Bagging plants for feed, flour, fertiliser and cement still stack their bags by hand and ask us for a machine.
We want to offer them a column palletizing robot that stands on the floor, takes bags off a conveyor and stacks them on pallets.

1. Volume: 60 robots a year.
2. Bags: up to 50 kg, 350 to 430 mm wide, 90 to 160 mm thick and up to 800 mm long. They must stay level and be laid lengthways or crossways.
3. Rate: 450 bags an hour, with the pallet 100 degrees round from the conveyor. Two shifts, about 4,000 hours a year.
4. Working area: bag centres from 1.2 to 2.0 m from the column's axis, over 300 degrees.
5. Pallets: the deck lies 200 mm over the floor. The finished stack stands up to 1,800 mm over the floor.
6. Pick-up: a conveyor 750 mm high with 50 mm rollers at 82 mm pitch, open for 100 mm below the rollers' tops.
7. Placing repeats within 5 mm.
8. Room: 3.3 m clear height, and a floor area of 1.1 x 1.1 m on concrete.
9. Mass: at most 900 kg, lifted in one piece by crane.
10. Supply: three-phase 220 V, at most 6 kW, and air at 0.6 MPa. Drives and controls stand in a separate cabinet; our part ends at connectors on the robot.
11. Loss of power or air must not let the arm sink or the bag fall. Emergency stop is category 1 to IEC 60204-1.
12. Surroundings: a hall full of abrasive dust. Greasing and replacement of worn parts must be possible on site.

Our own works and regular suppliers cover castings, forgings, plastics and rubber moulding, sheet metal, machining, gear cutting, fabrication, heat treatment and coating. Automation components can be bought.

---

## What the bag and the clock ask

450 bags an hour leave 8.0 s a cycle. I plan 7.2 s: 1.1 s to the conveyor, 0.4 to grip, 3.3 to carry, 0.4 to release and 2.0 to return, with 110 degrees of slew.

I estimate 82 kg for carriage and main arm, 42 for the forearm and 30 for the gripper. With the bag, 204 kg hang on the column. At full stretch their moment is about 3.2 kN m, and the inertia about the column is about 690 kg m².

## Where the arm turns, folds and lifts

| Choice | Taken | Rejected, at the brief's limits |
|---|---|---|
| Slew | The whole mast turns on a ring | Arm pivoted on the carriage, 200 mm ahead of a fixed 250 mm mast: a 150 mm arm meets the mast after about 260 degrees; 300 are needed |
| Reach | Elbow with a vertical axis | Sliding arm: at 1.2 m its tail would sweep about 0.9 m behind the axis |
| Lift | Two chains and a counterweight | 32 mm screw of 20 mm lead: 615 mm/s needs 1,845 rpm, but whirling limits 1.9 m of it to about 1,150 |
| Grip | Tines under the bag, pad on top | Suction leaks on dusty woven bags; side plates squeeze loose filling out of shape |

Slew, elbow and wrist turn about vertical axes, so the bag stays level without a linkage, and their motors carry no weight.

The links are 1,410 and 790 mm. At 2.0 m the elbow is still bent 51 degrees, clear of the straight position where radial control is lost. At its limit of 135 degrees the reach is 1,018 mm.

The lift travels 1,680 mm. At the bottom the jaw shafts are 474 mm over the floor, and the opening tines sweep 255 mm below them, about 19 mm over the pallet. At the top a carried bag clears a 1,800 mm stack by about 160 mm.

## A mast that carries moment and hides the lift

The mast is a 200 x 250 x 5 tube with a 10 mm folded channel welded to its front. The tube alone sees 3,230 N m / 295 cm³ = 11 MPa, so stiffness sets its size. With the carriage at the top, the tube alone would droop about 2.4 mm at the tool. The counterweight runs inside it and the cables rise in the channel.

Four size 30 runner blocks stand 323 mm apart in height and carry about 4.6 kN each at rest. Bellows cover the rails.

A crack beside the rail strips, or in the seams of neck and forearm, could drop the arm with its bag. The welds there last to 59 and 66 MPa. With the factor of EN 1993-1-9 for safe life and severe consequences I allow 59 / 1.35 = 44 and 66 / 1.35 = 49 MPa, but plates of 8 mm would see 55 and 62. So the channel is 10 mm thick: at most 11 of its 55 MPa come from the mast's bending, and the rest bends the web as a plate and falls with the square of its thickness, which leaves 11 + 44 x (8 / 10)² = 39 MPa. The sides of neck and forearm are 12 mm thick, for 62 x 8 / 12 = 41 MPa. The arm's added weight brings 2% more, which makes 40 and 42 MPa.

## Four drives against their loads

| Axis | Needed | Rated |
|---|---|---|
| Slew, 195:1 | Empty return: 450 kg m² x 2.37 rad/s² = 1,070 N m, before friction and rotor | 1,150 N m, and 2,400 at the peak |
| Lift, 30:1 worm | (204 − 88) x 9.81 + 292 x 0.87 = 1,390 N, before friction and rotor | 2,500 N |
| Elbow, 121:1 cycloidal | About 325 N m, an estimate to be tested | 410 N m |
| Wrist, 80:1 strain wave | 5.6 kg m² x 3 rad/s² = 17 N m | 76 N m |

The 88 kg counterweight cuts the lift's standing load from 2,000 to 1,140 N. Slew, lift and elbow have spring brakes. A jack screw sets the slew pinion's backlash.

## Stopping a loaded arm

At 90 deg/s the slew carries ½ x 690 x 1.57² = 850 J, and about 1,450 J if the drive keeps pushing at its rated torque. A peg under the turntable swings a rocker against one of two 2,000 J buffers. With 34 kN on the buffer, the levers of 120 and 180 mm put 23 kN on the peg. At its root that gives 23 kN x 97 mm / 6,283 mm³ = 355 MPa, so the peg is 42CrMo4. At the drive's peak torque the slew would bring 850 + 2,400 x 0.52 = 2,100 J, more than a buffer takes, so before release the drive must be limited near the stops.

The lift ends on shock absorbers and the elbow on polyurethane pads. These take 200 J, and the forearm brings 185 before its drive pushes, so they must be larger. Limit switches guard slew and lift before their stops.

## Holding a bag that wants to slide

Eight tines a side at 82 mm pitch pass between the rollers. The gap is 32 mm and the tine 22. A 50 mm cylinder gives each jaw 1,060 N x 76 mm = 81 N m. Bag and pad ask about 536 N x 0.1 m = 54 N m.

At full reach and speed the bag pulls outward with 50 x 2.2 x 1.57² = 271 N. Polyurethane sleeves and a rubber facing, at a friction of 0.5, hold about 680 N. Jaws and cylinders bolt on at three spacings for different bag widths, and slots in the pad's hangers set it up to 72 mm lower for thin bags.

## Pieces for sixty robots a year

Plate, tube and bar suit this number and let sizes change without new tooling.

| Pieces | Material | Process, and what it asks |
|---|---|---|
| Base, turntable, mast, main arm | S235 | Laser, saw, brake and welding; ring seats and rail strips are milled after welding |
| Forearm | S235 | Top and bottom bent with one 5 mm inside radius, between flat 12 mm sides |
| Elbow, hub and wrist housings | S235 | Turned tube; reducer seats finished after welding |
| Stop rocker, stop bars, buffer lugs | S355 | Laser-cut plate, or sawn bar for the lugs, 25 mm thick and drilled |
| Slew peg, pinion | 42CrMo4 | Turned; pinion hobbed and induction-hardened |
| Head shaft, jaw shafts | C45 | Turned with milled keyways; ground bar, nickel-plated |
| Gripper head, deck, levers | Aluminium 6061-T6 | Laser-cut plate, drilled; the head is also milled to leave its spigot |
| Press pad and hangers | Aluminium 5052-H32 | Laser, TIG |
| Tines and their bars | Stainless 304 | Tines laser-cut, bent and tumbled so that no edge tears a bag; bars sawn |
| Counterweight shoes | Acetal | Milled |
| Pad facing, coupling comb | Natural rubber | Laser-cut sheet |

Slewing ring, reducers, servos, rails, chains, cylinders, valves, bellows and drag chain are bought.

## Leads through a turning column

The leads enter at the base and rise on the slew axis. They run untied for 1.24 m, so 165 degrees of slew twist them 133 degrees a metre; I specify torsion cable for 180. A drag chain takes the arm's leads across the lift. Conduits cross elbow and wrist. Plugs at both ends of the chain and couplings in the arm let one length be changed alone.

## Building it and reaching it later

Base, ring and mast go together first, then slew drive, carriage and counterweight. The head, chains and worm drive follow, then arm, forearm and gripper. The chains are joined through a hatch while a bar through the tube holds the counterweight.

Slew buffers and switches come out through a 50 mm slot in the base. One manifold greases the four runner blocks. Six screws, reached through pad and deck, free the gripper whole once its conduit, plug and air hose are undone.

## Check against the brief

| Need | Verdict |
|---|---|
| 60 a year | Met: no piece needs its own mould or die |
| Bags, level and turned | Met in size, up to 480 mm wide and 180 thick; jaws and pad are reset by hand; grip to be tested |
| 450 an hour | 500 planned with bags laid 1.3 m up; the longer lift to the top layer is to be worked out, then tested |
| 1.2 to 2.0 m, 300 degrees | Met: 1,018 to 2,200 mm, 330 degrees |
| Deck 200, stack 1,800 mm | Met: 160 mm over the stack, but only 19 mm between opening tines and pallet, so the deck must be even |
| Conveyor | Met between the rollers, with 5 mm each side of a tine if the repeat holds, and 71 of the 100 mm below their tops; side frames must stand at least 380 mm from the bag's middle, which the buyer has yet to confirm |
| Repeat within 5 mm | To be tested |
| Height and floor area | Met: 2,955 mm; 960 mm over the feet |
| 900 kg | Met by my sum of the pieces, 792 kg; the specified 711 must be corrected, and the robot weighed. Two swivel eyes on the mast take the crane's slings |
| 6 kW, 220 V, 0.6 MPa | Met: the four loads above, all at full speed at once, take 1.68 + 0.85 + 0.68 + 0.05 = 3.3 kW, which leaves 2.7 for losses; the motors' rated 5.4 kW is at their shafts |
| Loss of power or air, stop | Brakes and check valves provided; the category 1 stop asks 690 x 1.57 / 0.6 = 1,810 N m of the slew's 2,400; to be tested with the cabinet |
| Dust, service | Access met; sealing to be tested |
| 4,000 hours a year | To be tested; by my sums the welds see 40 and 42 MPa, where 44 and 49 are allowed. The first margin rests on estimated masses and must be reckoned again after weighing; the lives of ring, reducers and rails are still to be worked out |

These weak spots stay open:

- **Power failure:** the loaded slew may run on about 30 degrees and the elbow 10, so the guarded area must allow for it; the buyer must say whether he has the room.
- **Drop:** with the lift at its lowest, a bag still lies about 90 mm over the pallet and falls that far. Next to a bag already laid, the jaws must open above it, and the fall is about 230 mm beside one of 160. I must ask what fall the bags bear; if less, the tines must draw out level instead of swinging.
- **Wrist conduit:** it leans on the forearm in the last 20 degrees of wrist travel, and needs a sleeve against chafing.

design.py (build123d, millimetres) builds the pieces and their assembly, and ends with product, the parts list, where each made piece names the folder of its shop programs. Its other words: bodies: what moves as one, the first standing still; joins: how the copies of a body hold; joints: a tree, each at 0 in the pose drawn; stops: copies that meet at the end of a range; loops: pins that close a linkage; couples: gears, screws, belts and cables; cables: drawn only; order: each copy with the way it comes from, and how far; show: about six seconds of the product at work; stands: false if it is held, hung or bolted down; mounted: what a wall, door or bench holds; slings: cloth or cord fast to two bodies; yearly: how many are made in a year; spec: the ratings, loads, sizes and flows of such a product; drives: what moves each axis; tools: tool points with their payload; unit: two parts of one bought reducer or screw. Part 1 of 5:

FILE: design.py
"""Four-axis column palletizer for bags: slew, lift, elbow and wrist, with a tine gripper."""
import math
from functools import cache
from itertools import accumulate

from build123d import *


# ---------------------------------------------------------------- Sizes
# The base stands square to x and y. Every other link has x toward the tool and y to the gearbox side; all _Z are heights over the floor.
UPPER_ARM, FOREARM = 1410, 790
SLEW_POSE, ELBOW_POSE, WRIST_POSE, JAW_POSE = 209, -53, 27, 52
SLEW_HOME, SLEW_SWING, ELBOW_SWING, WRIST_SWING = 180, 165, 135, 180
LIFT_DOWN, LIFT_UP = 880, 800

PITCH = {3: 0.5, 4: 0.7, 5: 0.8, 6: 1, 8: 1.25, 10: 1.5, 12: 1.75, 16: 2}
CLEAR = {4: 4.5, 5: 5.5, 6: 6.6, 8: 9, 10: 11, 12: 13.5, 16: 17.5}
HEAD = {4: 7, 5: 8.5, 6: 10, 8: 13, 10: 16, 12: 18, 16: 24}
SPOT, SUNK = {6: 11, 8: 14, 10: 17}, 2.24  # counterbores; a countersink against its screw
DOWEL_PRESS, DOWEL_SLIP = 7.98, 8.1  # reamed holes for an 8 m6 dowel
NUT, LOCK_NUT = {8: (13, 6.8), 12: (18, 10.8), 16: (24, 14.8)}, {12: 14.4, 16: 19.6}  # across flats and height; height over the nylon
WASHER = {5: (5.3, 10, 1), 10: (10.5, 20, 2), 12: (13, 24, 2.5), 16: (17, 30, 3)}
SLIP, RUN, LEAD_IN = 0.04, 0.1, 0.8
WELD_GAP, FIT_UP, SKIM = 0.2, 0.5, 0.5  # a seam's gap; the play of a piece that is set into a cut or bent opening; what is milled off a seat after welding
GLAND_PITCH, GROMMET_HOLE, CONDUIT_THREAD, HOSE_THREAD, AIR_THREAD = 1.5, 40, 32, 25, 16
SEAL_PLUG, SEAL_PLUG_L, SEAL_PLUG_HEAD = 16, 12, (22, 5)  # flanged plugs of the reducers and the turntable
EARTH_SCREW, EARTH_LUG = 4, (8.5, 1, 19, 3)  # the ring's diameter and thickness, the barrel's reach and height


def ring_of(d, count, start=0):
    """Places on a bolt circle."""
    return [(d / 2 * cos(start + 360 * k / count), d / 2 * sin(start + 360 * k / count)) for k in range(count)]


def four(x, y):
    """Places at the corners of a rectangle."""
    return [(x, y), (-x, y), (-x, -y), (x, -y)]


def sin(degrees):
    return math.sin(math.radians(degrees))


def cos(degrees):
    return math.cos(math.radians(degrees))


# Hand holes and bulkhead connectors
HAND_HOLE, HAND_COVER, HAND_SCREWS = (140, 50, 12), (170, 72, 3), four(78, 19)  # for drawing the leads in
POWER_SOCKET, SIGNAL_SOCKET, SOCKET_W, SOCKET_H, SOCKET_BACK = 84, 66, 24, 26, 45  # the lengths differ, so that no plug fits the wrong one
PLUG_W, PLUG_H, PLUG_GLAND, PLUG_SCREWS = 36, 40, 22, [(0, 23), (0, -23)]

# Base
FOOT, FOOT_T, FOOT_AT = 240, 20, 360
ANCHOR_D, ANCHORS = 18, [(85, -75), (-75, 85)]  # for M16 resin anchors
STUD_AT, STUD_H = (75, 75), 62  # M12 wedge anchor at the corner
TUBE, TUBE_WALL, LEG_AT, LEG_H = 80, 4, 312, 130
VENT_D, VENT_AT = 6, 20  # lets the air out in welding
GUSSET, GUSSET_H, GUSSET_T, GUSSET_AT = 80, 122, 10, 335
BASE, BASE_T = 730, 25
BASE_BORE = 440
BASE_Z = FOOT_T + LEG_H + BASE_T
BASE_TOOLING = four(320, 215)  # hold the plate on the mill
RAIL_TOP_Z, RAIL_FACE, SLOT_H = FOOT_T + TUBE, LEG_AT - TUBE / 2, LEG_H - TUBE  # the slot between rails and base plate gives on to all that lies in the base
SLOT_Z = RAIL_TOP_Z + SLOT_H / 2
PANEL, PANEL_T, PANEL_X, PANEL_Y = (380, SLOT_H), 5, -60, 335  # connector panel at the back
BASE_SOCKETS, AIR_X, EARTH_X = [(-58, POWER_SOCKET), (52, SIGNAL_SOCKET)], -168, -142
BASE_LEADS = {"air": 8, "slew power": 12, "lift power": 12, "elbow power": 9, "wrist power": 7, "earth": 4, "slew feedback": 6, "lift feedback": 6,
              "elbow feedback": 6, "wrist feedback": 6, "gripper": 7, "lower limit": 4, "upper limit": 4}  # diameters, as the leads lie side by side behind the panel
LEAD_ENDS = list(accumulate(BASE_LEADS.values()))
LEAD_X = {name: end - (d + LEAD_ENDS[-1]) / 2 for (name, d), end in zip(BASE_LEADS.items(), LEAD_ENDS)}
# The leads come in under the slew's peg as one bundle, and a clamp holds it upright on the slew's axis
BUNDLE_D, BUNDLE_Z, BUNDLE_BEND = 44.5, 78, 50
CLAMP, CLAMP_SCREWS, CLAMP_SINK, LEAD_BRACKET_T = (86, 30, 66), [(-33, 0), (33, 0)], 3, 8  # DIN 3015-1, size 6
CLAMP_Z = BUNDLE_Z + BUNDLE_BEND + CLAMP[1] / 2

# Slew: ring 595 x 382 x 65 with 117 teeth of module 5
MODULE, RING_TEETH, PINION_TEETH, BACKLASH = 5, 117, 18, 0.08
RING_BORE, RING_H, RING_STEP, RACE_D, BALL_D = 382, 65, 10, 475, 25
RING_OUTER_CIRCLE, RING_INNER_HOLES = 540, ring_of(410, 18, 10)
RING_OUTER_HOLES = ring_of(RING_OUTER_CIRCLE, 18)
TABLE_SCREWS = [hole for k, hole in enumerate(RING_INNER_HOLES) if k not in (1, 7, 10, 16)]  # four lie under the corners of the mast and the bellows
RING_SEAT, SEAT_DEPTH, TABLE_SEAT, TABLE_RECESS = (470, 600), 1, (RING_BORE - 0.2, 500), 2
RING_Z = BASE_Z - SEAT_DEPTH
PINION_X = -MODULE * (RING_TEETH + PINION_TEETH) / 2
PINION_FACE, PINION_H, PINION_HUB, PINION_BORE, PINION_POCKET = 48, 70, 62, 32, (48, 20)
TABLE_R, TAIL_R, TAIL_X, TABLE_T = 302, 167, -245, 20
TABLE_Z = RING_Z + RING_H - TABLE_RECESS + TABLE_T
TABLE_WAY, TABLE_WAY_X = 90, 18  # the bundle of leads swings free in it
NIPPLES, NIPPLE, NIPPLE_HOLE, GREASE_WAY = [ring_of(424, 1, angle)[0] for angle in (180, 300)], (10, 8, 30), 14, 4  # grease the raceway from above: thread, its length and the stem's
PORTS = [ring_of(d, 1, angle)[0] for d, angle in ((RING_OUTER_CIRCLE, 290), (RING_OUTER_CIRCLE, 250), (MODULE * RING_TEETH, 223))]  # for a key to the ring's screws and grease to its teeth
SKIRT_T, SKIRT_H, SEAM, RIM_H, RIM_ANGLE = 3, 72, 1, 28, 58
FLANK_ANGLE = math.degrees(math.acos((TABLE_R - TAIL_R) / TAIL_X))
# The slew's end stop: 2.3 degrees past the range, a peg under the turntable swings a rocker in the base against one of two hydraulic buffers;
# peg, rocker and buffers lie in one plane. Loaded and at full speed the robot brings 850 J, and 1450 if the drive pushes on over the 30 degrees of stopping.
# The buffer then bears 34 kN, the peg 23 kN and 350 MPa, and the rocker 150 MPa. It lies in the base
STOP_R, PEG_D, PEG_FLANGE, PEG_SPIGOT, PEG_SCREWS = 150, 40, (76, 16), (20, 12), ring_of(58, 6, 30)
ROCKER_T, ROCKER_W, ROCKER_CAM, ROCKER_PIVOT, ROCKER_NOSE = 25, 60, 205, 330, (130, 26, 60)  # the nose's tip, its width and the radius at its root
ROCKER_PIN, PIN_PULLER, PIN_PRESS, PIN_PLAY = (20, 70), (10, 18), 0.04, 0.25
ROCKER_PLAY = 2  # between its seats, for plate that is left as rolled and painted
PIN_SEAT = (40, 40, (SLOT_H - ROCKER_T - ROCKER_PLAY) / 2)  # one under the rocker and one over it; the frame is welded with a gauge between them
ROCKER_Z = RAIL_TOP_Z + PIN_SEAT[2]
BUFFER_D, BUFFER_L, BUFFER_STROKE, BUFFER_BUTTON, BUFFER_FLANGE, BUFFER_X = 45, 175, 50, (35, 10), (80, 34, 12), 210
BUFFER_SCREWS, BUFFER_LUG = [(-31, 0), (31, 0)], (90, 45, 25)
BUFFER_Y = ROCKER_W / 2 + BUFFER_L  # the buffers hold the rocker in the middle
# Opposite the peg, a flag passes over a reference switch and two limit switches, which it trips 1 degree past the range. No other metal comes over them
FLAG_R, FLAG_D, FLAG_GAP, SLEW_SWITCH, SWITCH_NUT, SLEW_SWITCH_Z = 100, 20, 2, (12, 40), (17, 4), 130
FLAG_Z, SLEW_SWITCHES = SLEW_SWITCH_Z + FLAG_GAP, [ring_of(2 * FLAG_R, 1, SLEW_HOME + angle)[0] for angle in (23, 8, -8)]
SWITCH_BRACKET_W, SWITCH_BRACKET_T, SWITCH_BRACKET_SCREWS = 104, 4, [(-35, 72), (35, 72)]
SWITCH_FOLD = [(-RAIL_FACE - TUBE, RAIL_TOP_Z - TUBE / 2), (-RAIL_FACE - TUBE, RAIL_TOP_Z), (22 - FLAG_R, RAIL_TOP_Z)]
TABLE_TOOLING = [(-30, 80), (-30, -80), (-280, 130), (-280, -130), (255, 90), (255, -90)]  # hold the plate on the mill
SLED_T, SLED_HALF, SLED_PILOT, SLED_SCREWS = 10, 62, 110, [(-20, 80), (-20, -80), (45, 80), (45, -80)]
SLED_Z = TABLE_Z + SLED_T
PLANET, PLANET_H, PLANET_ADAPTER_H, PLANET_SHAFT, PLANET_HOLES = 115, 60, 135, 65, ring_of(130, 4, 45)
PINION_Z = SLED_Z - PLANET_SHAFT - 1 - PINION_POCKET[1]
LUG, LUG_Z, JACK_L = (30, 10, 55), TABLE_Z - 32, 40
LUG_X = TAIL_X - TAIL_R - WELD_GAP - SKIRT_T
END_WASHER = (44, 5)
HUB_SCREW, KEY_HOLE, SUN_SCREW_AT, WORM_SCREW_AT = (6, 10), 8, 48, 21.5  # set screws on the motors' shafts, under plugged holes; their distances from the flanges

# Servos: flange, flange thickness, body, end bell or brake (across, long), encoder cap (across, long), rotor, pilot, bolt circle, screw, shaft (across, long),
# threads of the power and the feedback socket
BIG_SOCKETS, SMALL_SOCKETS = (23, 17), (15, 12)
SLEW_SERVO = dict(size=110, flange=12, body=115, bell=(110, 50), cap=(84, 42), rotor=70, pilot=95, circle=130, screw=8, shaft=(19, 55), sockets=BIG_SOCKETS)
LIFT_SERVO = dict(size=130, flange=12, body=170, bell=(130, 80), cap=(96, 44), rotor=72, pilot=110, circle=145, screw=8, shaft=(22, 57), sockets=BIG_SOCKETS)
ELBOW_SERVO = dict(size=130, flange=12, body=72, bell=(110, 36), cap=(86, 40), rotor=72, pilot=110, circle=145, screw=8, shaft=(22, 57), sockets=BIG_SOCKETS)
WRIST_SERVO = dict(size=60, flange=8, body=62, bell=(60, 10), cap=(58, 28), rotor=33, pilot=50, circle=70, screw=5, shaft=(14, 30), sockets=SMALL_SOCKETS)
SHAFT_TAPS = {14: (5, 12.5), 19: (6, 16), 22: (8, 20)}  # centre holes after DIN 332 D: thread and depth by shaft
KEYS = {14: (5, 5), 19: (6, 6), 22: (6, 6), 32: (10, 8), 35: (10, 8)}  # DIN 6885: width and height by shaft

# Mast
MAST_BACK, MAST_FRONT, MAST_W, MAST_WALL, MAST_R = -180, 20, 250, 5, 10
MAST_TOP_Z, CHANNEL_X, CHANNEL_T, CHANNEL_R = 2690, 108, 10, 12  # beside the rails, lift and slew strain the web by 40 MPa at most, where a fillet is allowed 44
MAST_L, MAST_Y = MAST_TOP_Z - TABLE_Z, MAST_W / 2
CHANNEL_MID, CHANNEL_LEG = 54, CHANNEL_X - MAST_FRONT + MAST_R - math.sqrt(MAST_R**2 - (MAST_R - CHANNEL_T) ** 2) - 0.1  # the legs bear on the tube's round corners
CHANNEL = [(-MAST_Y, CHANNEL_LEG), (-MAST_Y, 0), (MAST_Y, 0), (MAST_Y, CHANNEL_LEG)]
BOSS_D, BOSS_FLANGE, BOSS_L = 30, (44, 5), 22
# The robot is slung from a spreader, 20 degrees outward, so that the near sling clears the gearbox: 425 kg an eye
EYE_Z, EYE_BAR, EYE_THREAD = 2240, (36, 260), 24  # a bar through the channel joins the eyes
SEAM_GAP, STITCH, STITCHES = 5, 85, (1005, 1660, 2195)  # the legs stand off the tube but at the stitches: one at each end, and these middles
LIFT_LEAD_Z, SLEW_LEAD_Z, LEAD_BAR_D, LEAD_BARS, PLATE_HOLES = 2510, 320, 8, [(46, 1400), (46, 1475)], [(x, z) for x in (-35, -135) for z in (1170, 1270)]
LEAD_NOTCH, LEAD_GUIDE = (100, 120, 15), (12, 130)  # the leads pass from the tube's foot into the channel, under a round bar
LEAD_GUIDE_Z = TABLE_Z + LEAD_NOTCH[1] + LEAD_GUIDE[0] / 2
MAST_HAND, MAST_HAND_Z, MAST_SOCKET_Z = (140, 40, 12), (460, 2480), 1575  # in the far leg
HATCH, HATCH_Z, HATCH_COVER, HATCH_COVER_Z = (110, 220, 15), 1785, (140, 280, 2), 1775  # in the back wall, at the counterweight's anchor bolts
HATCH_SCREWS, LOCK_BAR = four(62, 130) + [(62, 0), (-62, 0)], 16
MAST_EARTH = [(-60, 290), (-10, 1540)]  # on the tube's far side
RATING_PLATE, RATING_AT, INDEX, INDEX_LINE, INDEX_AT = (60, 72, 1), (56, 1585), (30, 30, 2), 20, (71, 1755)
CAP_T, HEAD_T, HEAD_WINDOW, HEAD_SCREWS, HEAD_DOWELS = 20, 15, (-62, 50), [(42, 68), (42, -68), (84, 68), (84, -68)], [(55, 96), (55, -96)]
HEAD_Z = MAST_TOP_Z + HEAD_T
CHEEK_T, CHEEK_BACK, CHEEK_NOSE, CHEEK_H, CHEEK_SLOT = 12, -170, 122, 155, 48

# Lift guides: size 30 rails with M8 screws at 80 mm
RAIL_Y, RAIL_W, RAIL_H, RAIL_PITCH, RAIL_HOLES, RAIL_END = 80, 28, 26, 80, 28, 20
STRIP_W, STRIP_T, STRIP_L, STRIP_RELIEF, STRIP_SHOULDER = 40, 12, 2260, 9, 3
RUNNER_L, RUNNER_W, RUNNER_H, RUNNER_HOLES, RUNNER_THREAD = 97, 60, 45, four(20, 20), 10
# Past each end of the range lie a limit switch and a shock absorber. Loaded and at full speed the lift brings 108 J
LIMIT_PAST, SHOCK_PAST, LIMIT_Y = 3, 5, -30
SHOCK_D, SHOCK_L, SHOCK_STROKE, SHOCK_BUTTON, SHOCK_NUT, SHOCK_X = 33, 83, 25, (25, 10), (40, 6.5), 135.5
STOP_BAR_T, STOP_BAR_END, STOP_BAR_FRONT, STOP_BAR_WINDOW, STOP_BAR_SCREWS = 25, (98, 20), 40, (24, 21), (-7, 7)  # the chains pass in the windows
SENSOR, SENSOR_SCREWS, SENSOR_FOOT, SENSOR_WAY = (44, 20, 10), [(-15, 0), (15, 0)], 5, 10
RAIL_X = CHANNEL_X + STRIP_T
RAIL_SPOTS = [((k - (RAIL_HOLES - 1) / 2) * RAIL_PITCH, 0) for k in range(RAIL_HOLES)]
RAIL_L = 2 * (RAIL_SPOTS[-1][0] + RAIL_END)

# Carriage
CARRIAGE_Z, CARRIAGE_H, CARRIAGE_W, CARRIAGE_T = 1515, 420, 244, 18
LAND, CARRIAGE_TOOLING = (2 * RAIL_Y - RUNNER_W - RUN, 2), four(25, 70)  # the shoulders between the runner blocks; holes that hold the plate on the mill
CARRIAGE_X = RAIL_X + RUNNER_H
FACE_X = CARRIAGE_X + CARRIAGE_T
RAIL_Z = CARRIAGE_Z + (LIFT_UP - LIFT_DOWN) / 2
RUNNERS = four(RAIL_Y, (CARRIAGE_H - RUNNER_L) / 2)
RUNNER_SCREWS, RUNNER_SINK = [(y + u, z + v) for y, z in RUNNERS for u, v in RUNNER_HOLES], 11
ROOT_SCREWS, ROOT_DOWELS = four(98, 105) + four(98, 45), [(98, 0), (-98, 0)]
ANCHOR_BLOCK, ANCHOR_AT, ANCHOR_THREAD, ANCHOR_HOLES = (98, 58, 40), 178, 18, [(0, -18), (0, 0), (0, 18)]
STRIKER, STRIKER_AT, STRIKER_HOLES = (90, 36, 40), -189, [(-33, 0), (0, 0), (33, 0)]
ANCHOR_SCREWS = [(x, ANCHOR_AT + y) for x, y in ANCHOR_HOLES] + [(x, STRIKER_AT + y) for x, y in STRIKER_HOLES]
LIFT_ENDS = (CARRIAGE_Z + STRIKER_AT - STRIKER[1] / 2 - LIFT_DOWN, CARRIAGE_Z + ANCHOR_AT + ANCHOR_BLOCK[1] / 2 + LIFT_UP)  # where the blocks' faces come to
STOP_BAR_REACH = (RAIL_L + STOP_BAR_T) / 2 + 2
STOP_BAR_HOLES = [(end * STOP_BAR_REACH, y) for end in (-1, 1) for y in STOP_BAR_SCREWS]
STRIP_HOLES = RAIL_SPOTS + STOP_BAR_HOLES
SKIRTING, SKIRTING_SCREWS, SKIRTING_THREAD = (70, 3), (-195, 0, 195), 9
CHEEK_SCREW_X, GREASE_HOLES = (SKIRTING[0] - CARRIAGE_T) / 2, {10: (-22, 0), 18: (-22, 27)}  # for the grease lines, and under a cap to look at the rail's film of grease
LIMIT_Z = [LIFT_ENDS[0] - LIMIT_PAST, LIFT_ENDS[1] + LIMIT_PAST]
CLIP_SCREWS = four(RAIL_Y, CARRIAGE_H / 2 - 18)
BELLOWS_X, BELLOWS_Y, PLEAT, CLOTH, FRAME_T = (110, FACE_X), 124, 20, 1.5, 4
PLEATS, PLEATS_SHUT, PLEAT_OPEN = 56, 20, 7  # the lowest lie shut under their weight; the others are so many times as high
BELLOWS_FOOT, BELLOWS_HEAD = [(197, 66), (197, -66)], [(94, 98), (94, -98)]

# Lift drive: 10B chains on 35 teeth, worm gearbox of size 090
SHAFT_X, SHAFT_Z, SHAFT_D, COLLAR_D, SHAFT_THREAD = 50, 2790, 35, 44, 24
CHAIN_PITCH, CHAIN_ROLLER, CHAIN_PLATE, CHAIN_ROW, CHAIN_INSIDE, SPROCKET_TEETH, CHAIN_Y = 15.875, 10.2, 14.6, 3.2, 9.6, 35, 35
SPROCKET_T, SPROCKET_HUB, SPROCKET_SET = 9, (95, 35), 22
SPROCKET_R = CHAIN_PITCH / 2 / sin(180 / SPROCKET_TEETH)
BEARING, BEARING_HOLES, BEARING_RING = (117, 16, 95, 34), four(46, 46), (48, 2, 45)  # UCF207
CHEEK_HOLES = [(SHAFT_X + x, SHAFT_Z - HEAD_Z + y) for x, y in BEARING_HOLES]
CHAIN_OFF, SPROCKET_END = SHAFT_X + SPROCKET_R - RAIL_X, CHAIN_Y - SPROCKET_T / 2 + SPROCKET_HUB[1]
SHIM_T = MAST_Y - CHEEK_T - BEARING_RING[2] - SPROCKET_END  # through it the end screw clamps gearbox, spacer, near bearing and sprocket against the shaft's collar
ANCHOR_BOLTS = [(y, SHAFT_X + SPROCKET_R - CARRIAGE_X + LAND[1]) for y in (-CHAIN_Y, CHAIN_Y)]
WORM_Y, WORM_W, WORM_HALF, WORM_UP, WORM_DOWN, WORM_CENTRES, WORM_FLANGE, WORM_SEAL = 140, 130, 103, 88, 148, 90, 130, (72, 8)
WORM_HOLES, TORQUE_ARM, TORQUE_T, TORQUE_BOSS, BUSH_PRESS = ring_of(130, 4, 45), 180, 10, 50, 0.08
TORQUE_BUSH, TORQUE_RUBBER, BUSH_STANDOFF = (40, 40), (28, 36), 1  # the rubber bears 1.1 MPa at the lift's rated force and 2.6 at its peak
TORQUE_SLEEVE_L = TORQUE_BUSH[1] + 2 * BUSH_STANDOFF
SHAFT_ENDS = (-115, WORM_Y + WORM_W - 2)
SHAFT_KEYS = [(-48, 32), (48, 32), (WORM_Y + WORM_W / 2, 80)]  # middle and length
KEY_FLOOR = SHAFT_D / 2 - 5
BOLT_STUD, BOLT_EYE = 100, 18  # chain anchor bolts M12
CHAIN_STRANDS, CHAIN_ENDS = (65, 65), (11, 7)  # links down to the carriage and to the counterweight; of these, the ones that never reach the sprocket
CHAIN_Z = [SHAFT_Z - (links - 0.25) * CHAIN_PITCH for links in CHAIN_STRANDS]
WEIGHT, WEIGHT_COUNT, YOKE_T, TIE_Y, TIE_L, SHOE_T, SHOE_W, SHOE_PLAY = (100, 230, 50), 9, 25, 88, 570, 20, 58, 2  # the play covers the tube's tolerance
TIES, CHAINS = [(0, TIE_Y), (0, -TIE_Y)], [(0, CHAIN_Y), (0, -CHAIN_Y)]
WEIGHT_X, YOKE_Z = SHAFT_X - SPROCKET_R, CHAIN_Z[1] - BOLT_EYE - BOLT_STUD + SHOE_T - 1
WEIGHT_Z = YOKE_Z - SHOE_T - WEIGHT_COUNT * WEIGHT[2]
LOCK_BAR_Z = round(YOKE_Z - LOCK_BAR / 2)  # a bar through the tube carries the yoke while the chains are off

# Hood: its outline from the front lip over the top to the back
HOOD_T = 2
HOOD = [(200, 0), (200, 138), (265, 183), (265, 250), (-100, 250), (-183, 167), (-183, 0)]
HOOD_SCREWS, HOOD_SLOT = [(-155, 95), (-75, 135)], 52

# Main arm
ROOT, PLATE_T, ARM_W = (236, 292, 12), 4, 150
ARM_X, TIP_X, TIP_T = FACE_X + ROOT[2], 1176, 12
ARM_ROOT_Z, ARM_TIP_Z = (1384, 1656), (1484, 1604)
RIB_X, CONDUIT_X, PLUG_X, ARM_WAY = 560, 1138, 670, 56
ARM_SOCKET, ARM_HAND = (450, 1520), (1030, 1541)  # in the far web
COUPLINGS = {"Power coupling": (21, 90), "Feedback coupling": (15, 80), "Air coupling": (14, 38), "Gripper coupling": (19, 84)}  # across and long; no half fits another's
COMB, COMB_PITCH, COMB_H, COMB_GRIP = (128, 26, 10), 30, 18, 0.6  # holds the couplings on the arm's floor, behind the hand hole
COMB_SPOTS = [((k - (len(COUPLINGS) - 1) / 2) * COMB_PITCH, COMB_H) for k in range(len(COUPLINGS))]
NECK_W, NECK_Z, NECK_T, NECK_LEAD_X = 128, (1490, 1580), 5, 1238
SIDE_T = 12  # the side plates of neck and forearm, which carry each bag's moment into the round housings and through the crank; their seams see 42 MPa and are allowed 49

# Drag chain: the heading of each link from straight down, starting under the arm
LINK_PITCH, LINK_H, LINK_W, LINK_WALL, LINK_PIN, LINK_END = 62, 40, 52, 3.3, 12, 66
DRAG_Y, DRAG_START = -165, (322, 1382)
DRAG_HEADINGS = [2, 3, 5, 6, 6, 7, 7, 9, 40, 78, 110, 138, 163] + [180] * 7
DRAG_PIVOTS = [(DRAG_START[0] - LINK_PITCH * sum(map(sin, DRAG_HEADINGS[:k])), DRAG_START[1] - LINK_PITCH * sum(map(cos, DRAG_HEADINGS[:k])))
               for k in range(len(DRAG_HEADINGS) + 1)]
DRAG_BEND = (-8, 45)  # what a link allows
DRAG_BRACKET, DRAG_SCREWS, DRAG_BACK = (40, 6), [(46, 12), (46, -12)], 8
ARM_EARTH, INNER_EARTH_X = (312, 1560), CONDUIT_X + 12  # on the far web, and inside under the conduit's gland
GREASE_BLOCK, GREASE_AT, GREASE_SCREWS, GREASE_PORTS = (78, 24, 13), (395, 1425), [(-33, 0), (33, 0)], (-21, -7, 7, 21)  # a nipple for each runner block

# Elbow: cycloidal reducer of size 40
ELBOW_D, SHELL_WALL, ELBOW_Z, ELBOW_LID_T, ELBOW_SEAT_T = 250, 10, (1484, 1604), 14, 20
ELBOW_WALL = 15  # the neck pulls on this tube's open end, so it is thicker than the hub's and the wrist's
SHELL_STEP, SEAT_PLAY = 2.5, 0.2  # the tube is bored so much wider a side for its seat
CYCLO_D, CYCLO_FLANGE, CYCLO_H, CYCLO_OUT, CYCLO_MOUTH = 160, (190, 24), 78, 130, 120
CYCLO_Z, CYCLO_HOLES, CYCLO_OUT_HOLES = 1468, ring_of(175, 16, 11.25), ring_of(100, 8)
ELBOW_LID_Z = ELBOW_Z[1] - ELBOW_LID_T
ELBOW_NECK = ELBOW_LID_Z - CYCLO_Z - CYCLO_H + 12
ELBOW_LID_SCREWS, SHELL_THREAD = ring_of(ELBOW_D - SHELL_WALL, 6, 30), 13
HUB_Z, HUB_DISC_T, HUB_BOSS, HUB_WEB, COVER_T = (1361, 1453), 16, 150, 20, 2
# 2 degrees past the range, a dog under the housing meets one of two pads on the hub's stop. Loaded and at full speed the forearm brings 185 J
DOG_ANGLE, STOP_INNER, STOP_T, STOP_ANGLE, STOP_THREAD = 90, 87, 25, (180 - ELBOW_SWING - 2) / 2, 12
ELBOW_PAD, PAD_SOLE, PAD_AT = (38, 27, 46), 7, (105, (ELBOW_Z[0] - HUB_Z[1]) / 2)  # the pads' middles, outward along their faces and over the hub
CYCLO_INPUT_Z = 32  # a plugged hole in each reducer's output leads to the screw that holds its input on the motor's shaft
ELBOW_TOOLING = ring_of(204, 4, 45)  # hold the seat and the hub disc on the mill
CORD, GROOVE, GROOVE_AT = 2.5, (3.4, 2), 4  # O-ring; its groove's width and depth, and distance from the end

# Forearm
FORE_W, FORE_H, FORE_LOW_Z, FORE_RISE, FORE_SLOPE, FORE_KNEE, FORE_R = 158, 66, 1450, 146, 28, 297, 5
FORE_CONDUIT_X, FORE_LEAD, FORE_HAND = 177, (655, 30), 195  # the hand hole lies so far up the underside's slope

# Wrist: strain-wave unit of size 32
WRIST_D, WRIST_Z, WRIST_LID_T, WRIST_SEAT_T = 190, (1520, 1616), 12, 16
WAVE_D, WAVE_FLANGE, WAVE_H, WAVE_OUT, WAVE_MOUTH = 113, (138, 16), 62, 80, 90
WAVE_Z, WAVE_HOLES, WAVE_OUT_HOLES = 1505, ring_of(125, 12, 15), ring_of(55, 8)
WRIST_LID_Z = WRIST_Z[1] - WRIST_LID_T
WRIST_NECK = WRIST_LID_Z - WAVE_Z - WAVE_H + 12
WRIST_LID_SCREWS, WRIST_THREAD = ring_of(WRIST_D - SHELL_WALL, 6), 14
HOSE_AT, WRIST_WAY = (0, -66), (215, 1574, 30)  # the cable hole's angle, height and diameter
WRIST_EARTH, WRIST_TOOLING = (155, 150), ring_of(156, 3, 60)  # circle and angle of the earth screw; holes that hold the seat on the mill
WRIST_MARK, WRIST_MARK_ANGLE, WRIST_MARK_LINE, WAVE_GRIP = (18, 20, 1), 90, 14, 10  # the zero mark spans so many degrees
# Tool flange after ISO 9409-1-100-6-M8
TOOL_D, TOOL_T, TOOL_Z, TOOL_PILOT, TOOL_RECESS, TOOL_SINK = 185, 28, 1480, 63, 6, 15
TOOL_HOLES, TOOL_DOWEL = ring_of(100, 6, 30), ring_of(100, 1)

# Gripper, for bags up to 480 wide and 180 thick. The tines dip between the rollers of a pick-up bed that has their pitch
GRIP_HEAD, SPIGOT_H, POST_D, POSTS = (258, 124, 16), 4, 20, four(118, 33)
POST_THREAD, POST_SINK, PRESS_SINK = 21, 9, 8
DECK_Z, DECK_T, DECK_X, DECK_Y, DECK_WAIST, DECK_ARM = 1382, 12, (-200, 220), 95, 145, (110, 160, 325)
DECK_WINDOW, TOOL_ACCESS = 118, 16  # a key reaches the tool screws through pad and deck
POST_L = TOOL_Z - GRIP_HEAD[2] - DECK_Z - DECK_T
JAW_Y, PILLOW_X, PILLOW_H, PILLOW_FOOT, PILLOW_SPAN, JAW_SHAFT_D = 270, 135, 28, 9, 80, 20
JAW_STEPS = (0, 40, 80)  # for bags of 400 and 320, each jaw and its cylinder move inward so far
JAW_Z, PILLOW_SET = DECK_Z - PILLOW_H, 14.5
PILLOW_SCREWS = four(PILLOW_X, JAW_Y - PILLOW_SPAN / 2) + four(PILLOW_X, JAW_Y + PILLOW_SPAN / 2)
PILLOW_HOLES = [hole for y in sorted({JAW_Y - step + end * PILLOW_SPAN / 2 for step in JAW_STEPS for end in (-1, 1)}) for hole in four(PILLOW_X, y)]
LEVER_X, LEVER_T, LEVER_BOSS, LEVER_L, LEVER_FACES = 168, 20, 40, 145, (2, 18)
BAR, BAR_AT = (620, 20, 10), (47, 128)
TINES, TINE_PITCH, TINE_T, TINE_W, TINE_KNEE, TINE_L, TINE_BEND, TINE_R = 8, 82, 8, (22, 14), 190, 145, 85, 12
TINE = [(BAR_AT[0] - BAR[1] / 2, 0), (TINE_KNEE, 0), (TINE_KNEE + TINE_L * cos(TINE_BEND), TINE_L * sin(TINE_BEND))]
FINGER = Plane((TINE_KNEE, 0, 0), (cos(TINE_BEND), 0, sin(TINE_BEND)), (-sin(TINE_BEND), 0, cos(TINE_BEND)))
FINGER_TAPER, SLEEVE_L, SLEEVE_WALL = (25, 40), 103, 1.8
# A 50 mm piston at 0.6 MPa gives 80 N m on the crank; a 50 kg bag that is pressed and lifted at 0.3 g asks 53.
# Sleeves and facing, at a friction of 0.5, hold the pressed bag with 680 N, where the swing pulls it with 270
CRANK_X, CRANK_L, CRANK_T, CRANK_EYE, CROSS_PIN, CLEVIS_PIN, BUSH_D = 79, 86, 12, 28, 6, 12, 14
STROKE, RAM_L, RAM_D, RAM_CAP, RAM_BORE, RAM_ROD, RAM_PIVOT_H = 80, 276, 53, 56, 50, 20, 32
CRANK_ANGLE = math.degrees(math.asin(STROKE / 2 / CRANK_L))
CRANK_PIN = (JAW_Y - STROKE / 2, JAW_Z + CRANK_L * cos(CRANK_ANGLE))
RAM_TILT = math.degrees(math.asin((CRANK_PIN[1] - DECK_Z - DECK_T - RAM_PIVOT_H) / RAM_L))
RAM_PIVOT = (CRANK_PIN[0] - RAM_L * cos(RAM_TILT), DECK_Z + DECK_T + RAM_PIVOT_H)
PIVOT_SCREWS, RAM_PORTS = [(16, 0), (-16, 0)], (33, 179)
REED = Rot(0, 0, 45) * Pos(0, -RAM_D / 2, 138)  # on the barrel's outer shoulder, lower than the end caps, so that it passes under the head at every jaw step
PRESS, PRESS_STROKE, PRESS_SCREWS, PRESS_GUIDES, PRESS_PORT = (45, 86), 50, [(16, 16), (-16, -16)], [(16, -16), (-16, 16)], (12, -18)
PRESS_Z, PRESS_YOKE = TOOL_Z - GRIP_HEAD[2], (47, 45, 14)
PAD, PAD_T, FACING_T, PAD_Z = (400, 200), 8, 3, PRESS_Z - PRESS[1] - PRESS_YOKE[2] - 2
HANGER, HANGER_SETTING, HANGER_SCREWS = (44, 92, 4), 72, [(-11, 9), (11, 9)]  # the pad is set lower in its slots for thin bags, down to 70 mm
VALVES, VALVES_X, VALVE_SCREWS = (52, 100, 54), 160, [(0, 36), (0, -36)]
VALVE_PORTS, VALVE_PORT_H, VALVE_SOCKET = (-16, 0, 16), 20, (-16, 12)
SENSOR_BOX, SENSOR_BOX_X, PRESSURE_SWITCH = (62, 100, 36), -162, (12, -28, 34)


def pivot_screws(step):
    return [(side * (CRANK_X + x), side * (RAM_PIVOT[0] - step + y)) for side in (1, -1) for x, y in PIVOT_SCREWS]


DECK_SCREWS = pivot_screws(0) + [(middle + x, y) for middle in (VALVES_X, SENSOR_BOX_X) for x, y in VALVE_SCREWS]
DECK_HOLES = DECK_SCREWS + [hole for step in JAW_STEPS[1:] for hole in pivot_screws(step)]
HOSE_BRACKET, HOSE_BRACKET_SCREWS, HOSE_Z = (50, 34, 4), [(-20, 14), (-20, -14)], DECK_Z + 52
HOSE_FOLD = [(-HOSE_BRACKET[1], -HOSE_BRACKET[2]), (2 * HOSE_BRACKET[2], -HOSE_BRACKET[2]), (2 * HOSE_BRACKET[2], HOSE_Z - DECK_Z + 24)]


# ---------------------------------------------------------------- Features that many pieces share
CENTRE = [(0, 0)]
CUT = Mode.SUBTRACT
AHEAD, BACK, NEAR, FAR, UP, DOWN = (1, 0, 0), (-1, 0, 0), (0, 1, 0), (0, -1, 0), (0, 0, 1), (0, 0, -1)


def block(x0, x1, y0, y1, z0, z1, mode=Mode.ADD):
    with Locations((x0, y0, z0)):
        Box(x1 - x0, y1 - y0, z1 - z0, align=Align.MIN, mode=mode)


def boss(d, z0, z1, spots=CENTRE, plane=Plane.XY, mode=Mode.ADD):
    with Locations([plane.location * Pos(x, y, (z0 + z1) / 2) for x, y in spots]):
        Cylinder(d / 2, abs(z1 - z0), mode=mode)


def holes(d, z0, z1, spots=CENTRE, plane=Plane.XY):
    boss(d, z0, z1, spots, plane, CUT)


def blind_threads(d, z0, z1, spots=CENTRE, plane=Plane.XY):
    """Tapped from z0 to z1, and drilled three pitches deeper."""
    holes(d, z0, z1, spots, plane)
    holes(math.ceil(round(10 * (d - PITCH[d]), 3)) / 10, z0, z1 + math.copysign(3 * PITCH[d], z1 - z0), spots, plane)


def countersunk(d, z0, z1, spots):
    """For ISO 10642 heads, which lie flush at z1."""
    with Locations([(x, y, z1) for x, y in spots]):
        CounterSinkHole(CLEAR[d] / 2, SUNK * d / 2, z1 - z0, 90)


def outline(points, plane=Plane.XY):
    """A polygon; a third number rounds that corner."""
    with BuildSketch(plane) as sketch:
        Polygon(*[p[:2] for p in points], align=None)
        for x, y, radius in (p for p in points if len(p) == 3):
            fillet(sketch.vertices().sort_by_distance((x, y, 0))[0], radius)
    return sketch.sketch


def turn(points, mode=Mode.ADD):
    """Revolves a half section of (diameter, z) about z; a third number chamfers that corner."""
    with BuildSketch(Plane.XZ) as section:
        Polygon(*[(p[0] / 2, p[1]) for p in points], align=None)
        for d, z, size in (p for p in points if len(p) == 3):
            chamfer(section.vertices().sort_by_distance((d / 2, z, 0))[0], size)
    revolve(section.sketch, Axis.Z, mode=mode)


def shifted(points, by):
    """An open polyline moved to its left."""
    spots = [Vector(p) for p in points]
    normals = [(b - a).normalized().rotate(Axis.Z, 90) for a, b in zip(spots, spots[1:])]
    moved = [p + (m + n) * (by / (1 + m.dot(n))) for p, m, n in zip(spots, normals[:1] + normals, normals + normals[-1:])]
    return [(p.X, p.Y) for p in moved]


def fold(points, t, radius, width):
    """Sheet folded along a polyline in x and z, with the metal on its left and one inside radius."""
    spots, inner = [Vector(p) for p in points], shifted(points, t)
    left = [(b - a).cross(c - b).Z > 0 for a, b, c in zip(spots, spots[1:], spots[2:])]
    near = [points[0], *[(*p, radius + t * k) for p, k in zip(points[1:], left)], points[-1]]
    far = [inner[0], *[(*p, radius + t * (not k)) for p, k in zip(inner[1:], left)], inner[-1]]
    extrude(outline(near + far[::-1], Plane.XZ), width / 2, both=True)


def keyway_depth(d):
    """From the axis to the floor of a hub's keyway."""
    return d / 2 + KEYS[d][1] / 2 - 0.7


def keyway(d, z0, z1):
    block(0, keyway_depth(d), -KEYS[d][0] / 2, KEYS[d][0] / 2, z0, z1, CUT)


def fitted_key(d, z0, z1):
    width, height = KEYS[d]
    block(0, d / 2 + height / 2 - 1, -width / 2, width / 2, z0, z1)


def gear(teeth, backlash, start=0):
    """Involute spur teeth of 20 degrees; the first stands at the angle start."""
    pitch = MODULE * teeth / 2
    base, tip, root = pitch * cos(20), pitch + MODULE, pitch - 1.25 * MODULE
    involute = lambda r: math.degrees(math.sqrt((r / base) ** 2 - 1) - math.acos(base / r))
    half = lambda r: 90 / teeth - math.degrees(backlash / 2 / pitch) + involute(pitch) - involute(max(r, base))
    spot = lambda r, angle: (r * cos(angle), r * sin(angle))
    foot, rounding = max(base, root), MODULE / 2 * (root < base)  # the hob rounds a small wheel's roots
    toe, heel = half(root) + math.degrees(math.asin(rounding / (root + rounding))), math.sqrt(root * (root + 2 * rounding))
    radii = [foot + (tip - foot) * (k / 5) ** 1.5 for k in range(6)]
    with BuildLine() as tooth:
        for side in (-1, 1):
            Spline([spot(r, side * half(r)) for r in radii])
            if rounding:
                Line(spot(heel, side * half(root)), spot(base, side * half(root)))
                RadiusArc(spot(heel, side * half(root)), spot(root, side * toe), side * rounding)
        CenterArc((0, 0), tip, -half(tip), 2 * half(tip))
        CenterArc((0, 0), root, toe, 360 / teeth - 2 * toe)
    return Face(Wire([edge.rotate(Axis.Z, start + 360 * k / teeth) for k in range(teeth) for edge in tooth.edges()]))


def plain(length, width, t, corner=0):
    """A plate about the origin, from z = 0 up."""
    with BuildSketch() as sketch:
        RectangleRounded(length, width, corner) if corner else Rectangle(length, width)
    extrude(sketch.sketch, t)


def prism(across, sides, z0, z1, mode=Mode.ADD):
    with BuildSketch(Plane.XY.offset(z0)) as sketch:
        RegularPolygon(across / 2, sides, major_radius=False, rotation=22.5 * (sides == 8))
    extrude(sketch.sketch, z1 - z0, mode=mode)


def hollow_section(w, h, wall, radius, length):
    with BuildSketch() as sketch:
        RectangleRounded(w, h, radius)
        RectangleRounded(w - 2 * wall, h - 2 * wall, radius - wall, mode=CUT)
    extrude(sketch.sketch, length)


def opening(size, plane, t):
    """A window with round corners in the wall that lies under the plane."""
    with BuildSketch(plane) as sketch:
        RectangleRounded(*size)
    extrude(sketch.sketch, -t, mode=CUT)


def hand_hole(plane, t, size=HAND_HOLE):
    opening(size, plane, t)
    holes(4, -t, 0, HAND_SCREWS, plane)


def socket_screws(length, x=0):
    return [(x + end * (length / 2 + 9), 0) for end in (-1, 1)]


def socket_window(length, t, x=0):
    opening((length, SOCKET_W, 3), Plane((x, 0, t)), t)
    holes(4, 0, t, socket_screws(length, x))


@cache
def make_hand_cover():
    with BuildPart() as part:
        plain(*HAND_COVER, 6)
        holes(CLEAR[4], 0, HAND_COVER[2], HAND_SCREWS)
    return part.part


@cache
def make_socket_cover():
    with BuildPart() as part:
        add(make_hand_cover())
        socket_window(POWER_SOCKET, HAND_COVER[2])
    return part.part


# ---------------------------------------------------------------- Standard parts
@cache
def cap_screw(d, length):
    with BuildPart() as part:
        turn([(0, -length), (d, -length, 0.1 * d), (d, 0), (HEAD[d], 0), (HEAD[d], d, 0.1 * d), (0, d)])
        prism(0.8 * d, 6, 0.45 * d, d, CUT)
    return part.part


@cache
def button_screw(d, length):
    with BuildPart() as part:
        turn([(0, -length), (d, -length, 0.1 * d), (d, 0), (1.9 * d, 0), (1.9 * d, 0.1 * d), (1.6 * d, 0.3 * d), (0.9 * d, 0.55 * d), (0, 0.55 * d)])
        prism(0.6 * d, 6, 0.2 * d, d, CUT)
    return part.part


@cache
def flush_screw(d, length):
    with BuildPart() as part:
        turn([(0, -length), (d, -length, 0.1 * d), (d, -0.62 * d), (SUNK * d, 0), (0, 0)])
        prism(0.6 * d, 6, -0.44 * d, 0, CUT)
    return part.part


@cache
def set_screw(d, length):
    with BuildPart() as part:
        turn([(0, -length), (d, -length, 0.6), (d, 0), (0, 0)])
        prism(d / 2, 6, -min(0.4 * length, d), 0, CUT)
    return part.part


@cache
def nut(d):
    with BuildPart() as part:
        prism(NUT[d][0], 6, 0, NUT[d][1])
        holes(d, 0, NUT[d][1])
    return part.part


@cache
def lock_nut(d):
    across, height = NUT[d]
    with BuildPart() as part:
        prism(across, 6, 0, height)
        turn([(0, height), (0.94 * across, height), (0.8 * across, LOCK_NUT[d]), (0, LOCK_NUT[d])])
        holes(d, 0, LOCK_NUT[d])
    return part.part


@cache
def washer(d):
    with BuildPart() as part:
        boss(WASHER[d][1], 0, WASHER[d][2])
        holes(WASHER[d][0], 0, WASHER[d][2])
    return part.part


@cache
def dowel(d, length):
    with BuildPart() as part:
        turn([(0, 0), (d, 0, d / 10), (d, length, d / 10), (0, length)])
    return part.part


@cache
def make_spring_pin():
    """As it sits in its hole; it is 6.5 across when free."""
    with BuildPart() as part:
        turn([(3.6, 0), (CROSS_PIN + SLIP, 0, 0.8), (CROSS_PIN + SLIP, LEVER_BOSS, 0.8), (3.6, LEVER_BOSS)])
        block(0, CROSS_PIN, -0.2, 0.2, 0, LEVER_BOSS, CUT)
    return part.part


@cache
def shaft_key(length):
    with BuildPart() as part:
        with BuildSketch():
            SlotOverall(length, KEYS[SHAFT_D][0])
        extrude(amount=KEYS[SHAFT_D][1])
    return part.part


def o_ring(bore):
    with BuildPart() as part:
        Torus((bore + CORD) / 2, CORD / 2)
    return part.part


@cache
def gland(thread):
    """Straight fitting for corrugated conduit."""
    with BuildPart() as part:
        boss(thread, -8, 0)
        prism(thread + 5, 6, 0, 8)
        turn([(0, 8), (thread, 8), (thread, 14), (thread + 7, 14), (thread + 7, 1.2 * thread, 2), (0, 1.2 * thread)])
        holes(thread - 8, -8, 2 * thread)
    return part.part


@cache
def grommet(hole, wall):
    """Its waist is squeezed in the hole, and its lip springs out behind the wall."""
    bore, waist = hole - 8, hole + 0.8
    with BuildPart() as part:
        turn([(bore, -wall - 3), (hole + 3, -wall - 3, 2), (hole + 3, -wall), (waist, -wall), (waist, 0), (hole + 6, 0), (hole + 6, 2, 1), (bore, 2, 0.8)])
    return part.part


@cache
def make_earth_lug():
    """Its lead leaves along +x."""
    ring, t, reach, height = EARTH_LUG
    with BuildPart() as part:
        boss(ring, 0, t)
        block(0, reach - 8, -2.5, 2.5, 0, t)
        boss(5.5, reach - 10, reach, [(0, height)], Plane.YZ)
        holes(EARTH_SCREW + 0.3, 0, t)
    return part.part


def make_blanking_plug():
    with BuildPart() as part:
        boss(CONDUIT_THREAD, -8, 0)
        boss(50, 0, 5)
        prism(40, 6, 5, 16)
    return part.part


@cache
def make_seal_plug():
    """Its flange bears at z = 0, with a rubber ring held in it."""
    with BuildPart() as part:
        turn([(0, -SEAL_PLUG_L), (SEAL_PLUG, -SEAL_PLUG_L, 1), (SEAL_PLUG, 0), (SEAL_PLUG_HEAD[0], 0), (*SEAL_PLUG_HEAD, 1), (0, SEAL_PLUG_HEAD[1])])
        prism(8, 6, -3, SEAL_PLUG_HEAD[1], CUT)
    return part.part


@cache
def make_slew_buffer():
    """z = 0 is the back of its flange."""
    (button, t), back = BUFFER_BUTTON, BUFFER_FLANGE[2]
    front = BUFFER_L - t - BUFFER_STROKE
    with BuildPart() as part:
        plain(*BUFFER_FLANGE, 3)
        turn([(0, back), (BUFFER_D, back, 1), (BUFFER_D, front, 1), (14, front), (14, BUFFER_L - t), (button, BUFFER_L - t), (button, BUFFER_L, 1), (0, BUFFER_L)])
        holes(10, 0, back, BUFFER_SCREWS)
    return part.part

def make_rocker_pin():
    """A puller draws it out upward by its thread."""
    d, length = ROCKER_PIN
    with BuildPart() as part:
        add(dowel(d, length))
        holes(PIN_PULLER[0], length - PIN_PULLER[1], length)
    return part.part


@cache
def make_shock_absorber():
    """z = 0 is the face of its button."""
    (button, t), front = SHOCK_BUTTON, -SHOCK_BUTTON[1] - SHOCK_STROKE
    with BuildPart() as part:
        turn([(0, front - SHOCK_L), (SHOCK_D, front - SHOCK_L, 1), (SHOCK_D, front, 1), (10, front), (10, -t), (button, -t), (button, 0, 1), (0, 0)])
    return part.part


@cache
def make_shock_nut():
    with BuildPart() as part:
        turn([(SHOCK_D, 0), (SHOCK_NUT[0], 0, 0.5), (*SHOCK_NUT, 0.5), (SHOCK_D, SHOCK_NUT[1])])
    return part.part


@cache
def make_elbow_pad():
    with BuildPart() as part:
        plain(*ELBOW_PAD, 3)
        holes(CLEAR[6], 0, PAD_SOLE)
        holes(SPOT[6], PAD_SOLE, ELBOW_PAD[2])
    return part.part


@cache
def make_lift_switch():
    with BuildPart() as part:
        plain(*SENSOR, 2)
        holes(CLEAR[4], 0, SENSOR[2], SENSOR_SCREWS)
        holes(8, SENSOR_FOOT, SENSOR[2], SENSOR_SCREWS)
    return part.part


@cache
def make_slew_switch():
    """z = 0 is its sensing face."""
    d, length = SLEW_SWITCH
    with BuildPart() as part:
        turn([(0, -length), (d, -length, 1), (d, 0, 0.5), (0, 0)])
    return part.part


@cache
def make_switch_nut():
    with BuildPart() as part:
        prism(SWITCH_NUT[0], 6, 0, SWITCH_NUT[1])
        holes(SLEW_SWITCH[0], 0, SWITCH_NUT[1])
    return part.part


@cache
def bulkhead_socket(length, lugs=False):
    """Its back shell is closed, and ends in one gland for all its leads. lugs: its plug is screwed on."""
    with BuildPart() as part:
        plain(length + 30, 32, 4, 4)
        plain(length + 6, 30, SOCKET_H, 4)
        block(1 - length / 2, length / 2 - 1, 1 - SOCKET_W / 2, SOCKET_W / 2 - 1, 8 - SOCKET_BACK, 0)
        with BuildSketch():
            SlotOverall(length - 4, SOCKET_W - 4)
        extrude(amount=-SOCKET_BACK)
        block(-length / 2, length / 2, -12, 12, 10, SOCKET_H, CUT)
        block(-length / 2, 6 - length / 2, 8, 12, 10, SOCKET_H - 2)  # coding rib
        holes(CLEAR[4], 0, 4, socket_screws(length))
        if lugs:
            for x, y in PLUG_SCREWS:
                block(x - 7, x + 7, y - 8, y + 8, SOCKET_H - 10, SOCKET_H)
            holes(4, SOCKET_H - 10, SOCKET_H, PLUG_SCREWS)
    return part.part


@cache
def make_drag_plug():
    """z = 0 bears on the socket, and the leads leave along +x."""
    end = POWER_SOCKET / 2 + 3
    with BuildPart() as part:
        plain(2 * end, PLUG_W, PLUG_H, 4)
        fillet(part.edges().group_by(Axis.Z)[-1], 2)
        block(10 - end, end - 4, -11, 11, -14, 0)
        block(-7, 7, -PLUG_SCREWS[0][1] - 6, PLUG_SCREWS[0][1] + 6, 0, 6)
        boss(PLUG_W - 4, end - 4, end + PLUG_GLAND, [(0, PLUG_H / 2)], Plane.YZ)
        holes(CLEAR[4], 0, 6, PLUG_SCREWS)
    return part.part


def coupling(d, length):
    """Both halves, as they are joined."""
    with BuildPart() as part:
        turn([(0, -length / 2), (d - 2, -length / 2, 2), (d - 2, -8), (d, -8), (d, 8), (d - 2, 8), (d - 2, length / 2, 2), (0, length / 2)])
    return part.part


def make_lead_clamp():
    """Both halves, as they are closed. z = 0 bears on the bracket, and the bundle passes along y."""
    _, width, height = CLAMP
    with BuildPart() as part:
        plain(*CLAMP, 3)
        holes(BUNDLE_D, -width, width, [(0, height / 2)], Plane.XZ)
        holes(CLEAR[6], 0, height, CLAMP_SCREWS)
        holes(SPOT[6], height - CLAMP_SINK, height, CLAMP_SCREWS)
    return part.part


@cache
def make_ring_nipple():
    """Its long stem stands in a hole of the turntable."""
    d, thread, stem = NIPPLE
    with BuildPart() as part:
        turn([(0, -thread), (d, -thread, 0.6), (d, 0), (d + 1, 0), (d + 1, stem), (5, stem), (5, stem + 4), (6.5, stem + 5), (6.5, stem + 8, 1), (0, stem + 8)])
        prism(d + 2, 6, stem - 6, stem)
        holes(2, -thread, stem + 8)
    return part.part


def make_grease_block():
    """The nipples on its face feed the lines that leave toward +y."""
    with BuildPart() as part:
        plain(*GREASE_BLOCK, 1)
        boss(6.5, GREASE_BLOCK[2], GREASE_BLOCK[2] + 10, [(x, 0) for x in GREASE_PORTS])
        holes(CLEAR[4], 0, GREASE_BLOCK[2], GREASE_SCREWS)
    return part.part


@cache
def make_grease_cap():
    hole, wall = max(GREASE_HOLES), SKIRTING[1]
    with BuildPart() as part:
        turn([(0, -wall - 3), (hole + 2, -wall - 3, 1.5), (hole + 2, -wall), (hole + 0.4, -wall), (hole + 0.4, 0), (hole + 8, 0), (hole + 8, 3, 2), (0, 3)])
    return part.part


def make_grease_grommet():
    hole, wall = min(GREASE_HOLES), SKIRTING[1]
    with BuildPart() as part:
        turn([(hole - 2, -wall - 2), (hole + 2, -wall - 2, 1), (hole + 2, -wall), (hole + 0.4, -wall), (hole + 0.4, 0), (hole + 4, 0), (hole + 4, 1.5, 0.5), (hole - 2, 1.5, 0.5)])
    return part.part


@cache
def make_eye_bolt():
    with BuildPart() as part:
        turn([(0, 1 - EYE_THREAD), (16, 1 - EYE_THREAD, 1), (16, 0), (35, 0), (35, 8), (24, 14), (22, 14), (22, 22, 1), (0, 22)])
        with Locations(Pos(0, 0, 33) * Rot(0, 90, 0)):
            Torus(24.5, 7)
        prism(10, 6, 14, 22, CUT)
    return part.part


# ---------------------------------------------------------------- Servo motors: the flange's face at z = 0, the shaft down, the sockets on +x
def servo_holes(servo):
    return ring_of(servo["circle"], 4, 45)


def servo_sockets(servo):
    """Thread, reach and height of the power socket and of the feedback socket."""
    (power, feedback), back = servo["sockets"], servo["body"] + servo["bell"][1]
    return [(power, servo["size"] / 2 + 3, servo["body"] - 1.1 * power), (feedback, servo["cap"][0] / 2 + 5, back + servo["cap"][1] / 2)]


def socket(servo, which):
    d, reach, z = servo_sockets(servo)[which]
    block(reach - 9, reach, -0.65 * d, 0.65 * d, z - 0.65 * d, z + 0.65 * d)
    boss(d, reach, reach + d / 2, [(0, z)], Plane.YZ)


def ribbed_case(across, z0, z1):
    """Eight-sided, with four flutes along it."""
    prism(across, 8, z0, z1)
    with Locations((0, 0, (z0 + z1) / 2)):
        with PolarLocations(across / 2, 4, 45):
            Box(0.05 * across, 0.18 * across, z1 - z0, mode=CUT)


def end_bell(servo):
    (across, length), z = servo["bell"], servo["body"]
    prism(across - 6, 8, z, z + 2)
    ribbed_case(across, z + 2, z + length)
    holes(servo["shaft"][0] + RUN, z, z + length)


def servo_stator(servo, braked=False):
    size, d = servo["size"], servo["shaft"][0]
    with BuildPart() as part:
        plain(size, size, servo["flange"], 0.1 * size)
        turn([(0, -0.04 * size), (servo["pilot"] - SLIP, -0.04 * size, 0.5), (servo["pilot"] - SLIP, 0), (0, 0)])
        ribbed_case(size, servo["flange"], servo["body"])
        socket(servo, 0)
        if not braked:
            end_bell(servo)
        holes(d + RUN, -size, servo["body"])
        holes(servo["rotor"] + 1, servo["flange"] + 6, servo["body"] - 6)
        holes(CLEAR[servo["screw"]], 0, servo["flange"], servo_holes(servo))
    return part.part


def servo_rotor(servo):
    d, length = servo["shaft"]
    with BuildPart() as part:
        top = servo["body"] + servo["bell"][1] + 10
        turn([(0, -length), (d, -length, 0.5), (d, top), (0, top)])
        boss(servo["rotor"], servo["flange"] + 6 + RUN, servo["body"] - 6 - RUN)
        fitted_key(d, 3 - length, -0.3 * length)
        holes(SHAFT_TAPS[d][0], -length, SHAFT_TAPS[d][1] - length)
    return part.part


def servo_encoder(servo):
    back, (d, length) = servo["body"] + servo["bell"][1], servo["cap"]
    with BuildPart() as part:
        turn([(0, back), (d, back), (d, back + length, 4), (0, back + length)])
        socket(servo, 1)
        holes(d - 20, back, back + length - 8)
    return part.part


def servo_brake(servo):
    (across, length), z = servo["bell"], servo["body"]
    heads = ring_of(across - 10, 4, 22.5)
    with BuildPart() as part:
        end_bell(servo)
        boss(HEAD[4], z + length, z + length + 4, heads)  # its own screws
        holes(3, z + length + 2, z + length + 4, heads)
    return part.part


@cache
def angle_plug(d):
    """Keyed plug with a coupling nut; its lead leaves along +x."""
    with BuildPart() as part:
        boss(1.3 * d, 0, 0.7 * d)
        boss(d, 0.7 * d, 1.4 * d)
        boss(1.1 * d, -0.6 * d, 1.5 * d, [(0, 1.4 * d)], Plane.YZ)
        boss(1.25 * d, 1.5 * d, 2 * d, [(0, 1.4 * d)], Plane.YZ)
        holes(d, 0, d / 2)
    return part.part


def input_hub(servo, flange_z, play=0):
    """The keyed bore of a reducer's input for the motor's shaft, whose end bears on its floor or stands so far off."""
    d, length = servo["shaft"]
    holes(d, flange_z - length - play, flange_z)
    keyway(d, flange_z - length - play, flange_z)


# ---------------------------------------------------------------- Base
@cache
def make_foot():
    with BuildPart() as part:
        plain(FOOT, FOOT, FOOT_T, 3)
        holes(ANCHOR_D, 0, FOOT_T, ANCHORS)
        holes(CLEAR[12], 0, FOOT_T, [STUD_AT])
    return part.part


@cache
def make_floor_anchor():
    # Only the part over the floor; its wedge lies 78 deep in the concrete
    with BuildPart() as part:
        turn([(0, 0), (12, 0), (12, STUD_H, 1), (0, STUD_H)])
    return part.part


def base_tube(length):
    with BuildPart() as part:
        hollow_section(TUBE, TUBE, TUBE_WALL, 2 * TUBE_WALL, length)
        holes(VENT_D, -TUBE, 0, [(0, length - VENT_AT)], Plane.YZ)
    return part.part


@cache
def make_leg():
    return base_tube(LEG_H)


@cache
def make_base_rail():
    return base_tube(2 * RAIL_FACE)


SWITCH_RAIL_HOLES = [(z - FOOT_T - TUBE / 2, RAIL_FACE + y) for y, z in SWITCH_BRACKET_SCREWS]


def make_switch_rail():
    """The rail that carries the slew's switches; +x is its outer face."""
    with BuildPart() as part:
        add(make_base_rail())
        holes(6, 0, TUBE, SWITCH_RAIL_HOLES, Plane.YZ)
    return part.part


@cache
def make_gusset():
    with BuildPart() as part:
        extrude(outline([(0, 0), (GUSSET, 0), (GUSSET, 8), (8, GUSSET_H), (0, GUSSET_H)]), GUSSET_T)
    return part.part


def make_base_plate():
    with BuildPart() as part:
        plain(BASE, BASE, BASE_T, 15)
        holes(BASE_BORE, 0, BASE_T)
        turn([(RING_SEAT[0], BASE_T - SEAT_DEPTH), (RING_SEAT[1], BASE_T - SEAT_DEPTH), (RING_SEAT[1], BASE_T), (RING_SEAT[0], BASE_T)], CUT)
        holes(12, 0, BASE_T, RING_OUTER_HOLES)
        holes(CLEAR[6], 0, BASE_T, BASE_TOOLING)
        holes(ROCKER_PIN[0] - PIN_PRESS, 0, BASE_T, [(ROCKER_PIVOT, 0)])
    return part.part


def make_connector_panel():
    with BuildPart() as part:
        plain(*PANEL, PANEL_T)
        for x, length in BASE_SOCKETS:
            socket_window(length, PANEL_T, x)
        holes(AIR_THREAD, 0, PANEL_T, [(AIR_X, 0)])
        holes(EARTH_SCREW, 0, PANEL_T, [(EARTH_X, 0)])
    return part.part


LEAD_BRACKET_HOLES = [(y, CLAMP_Z) for y, _ in CLAMP_SCREWS]
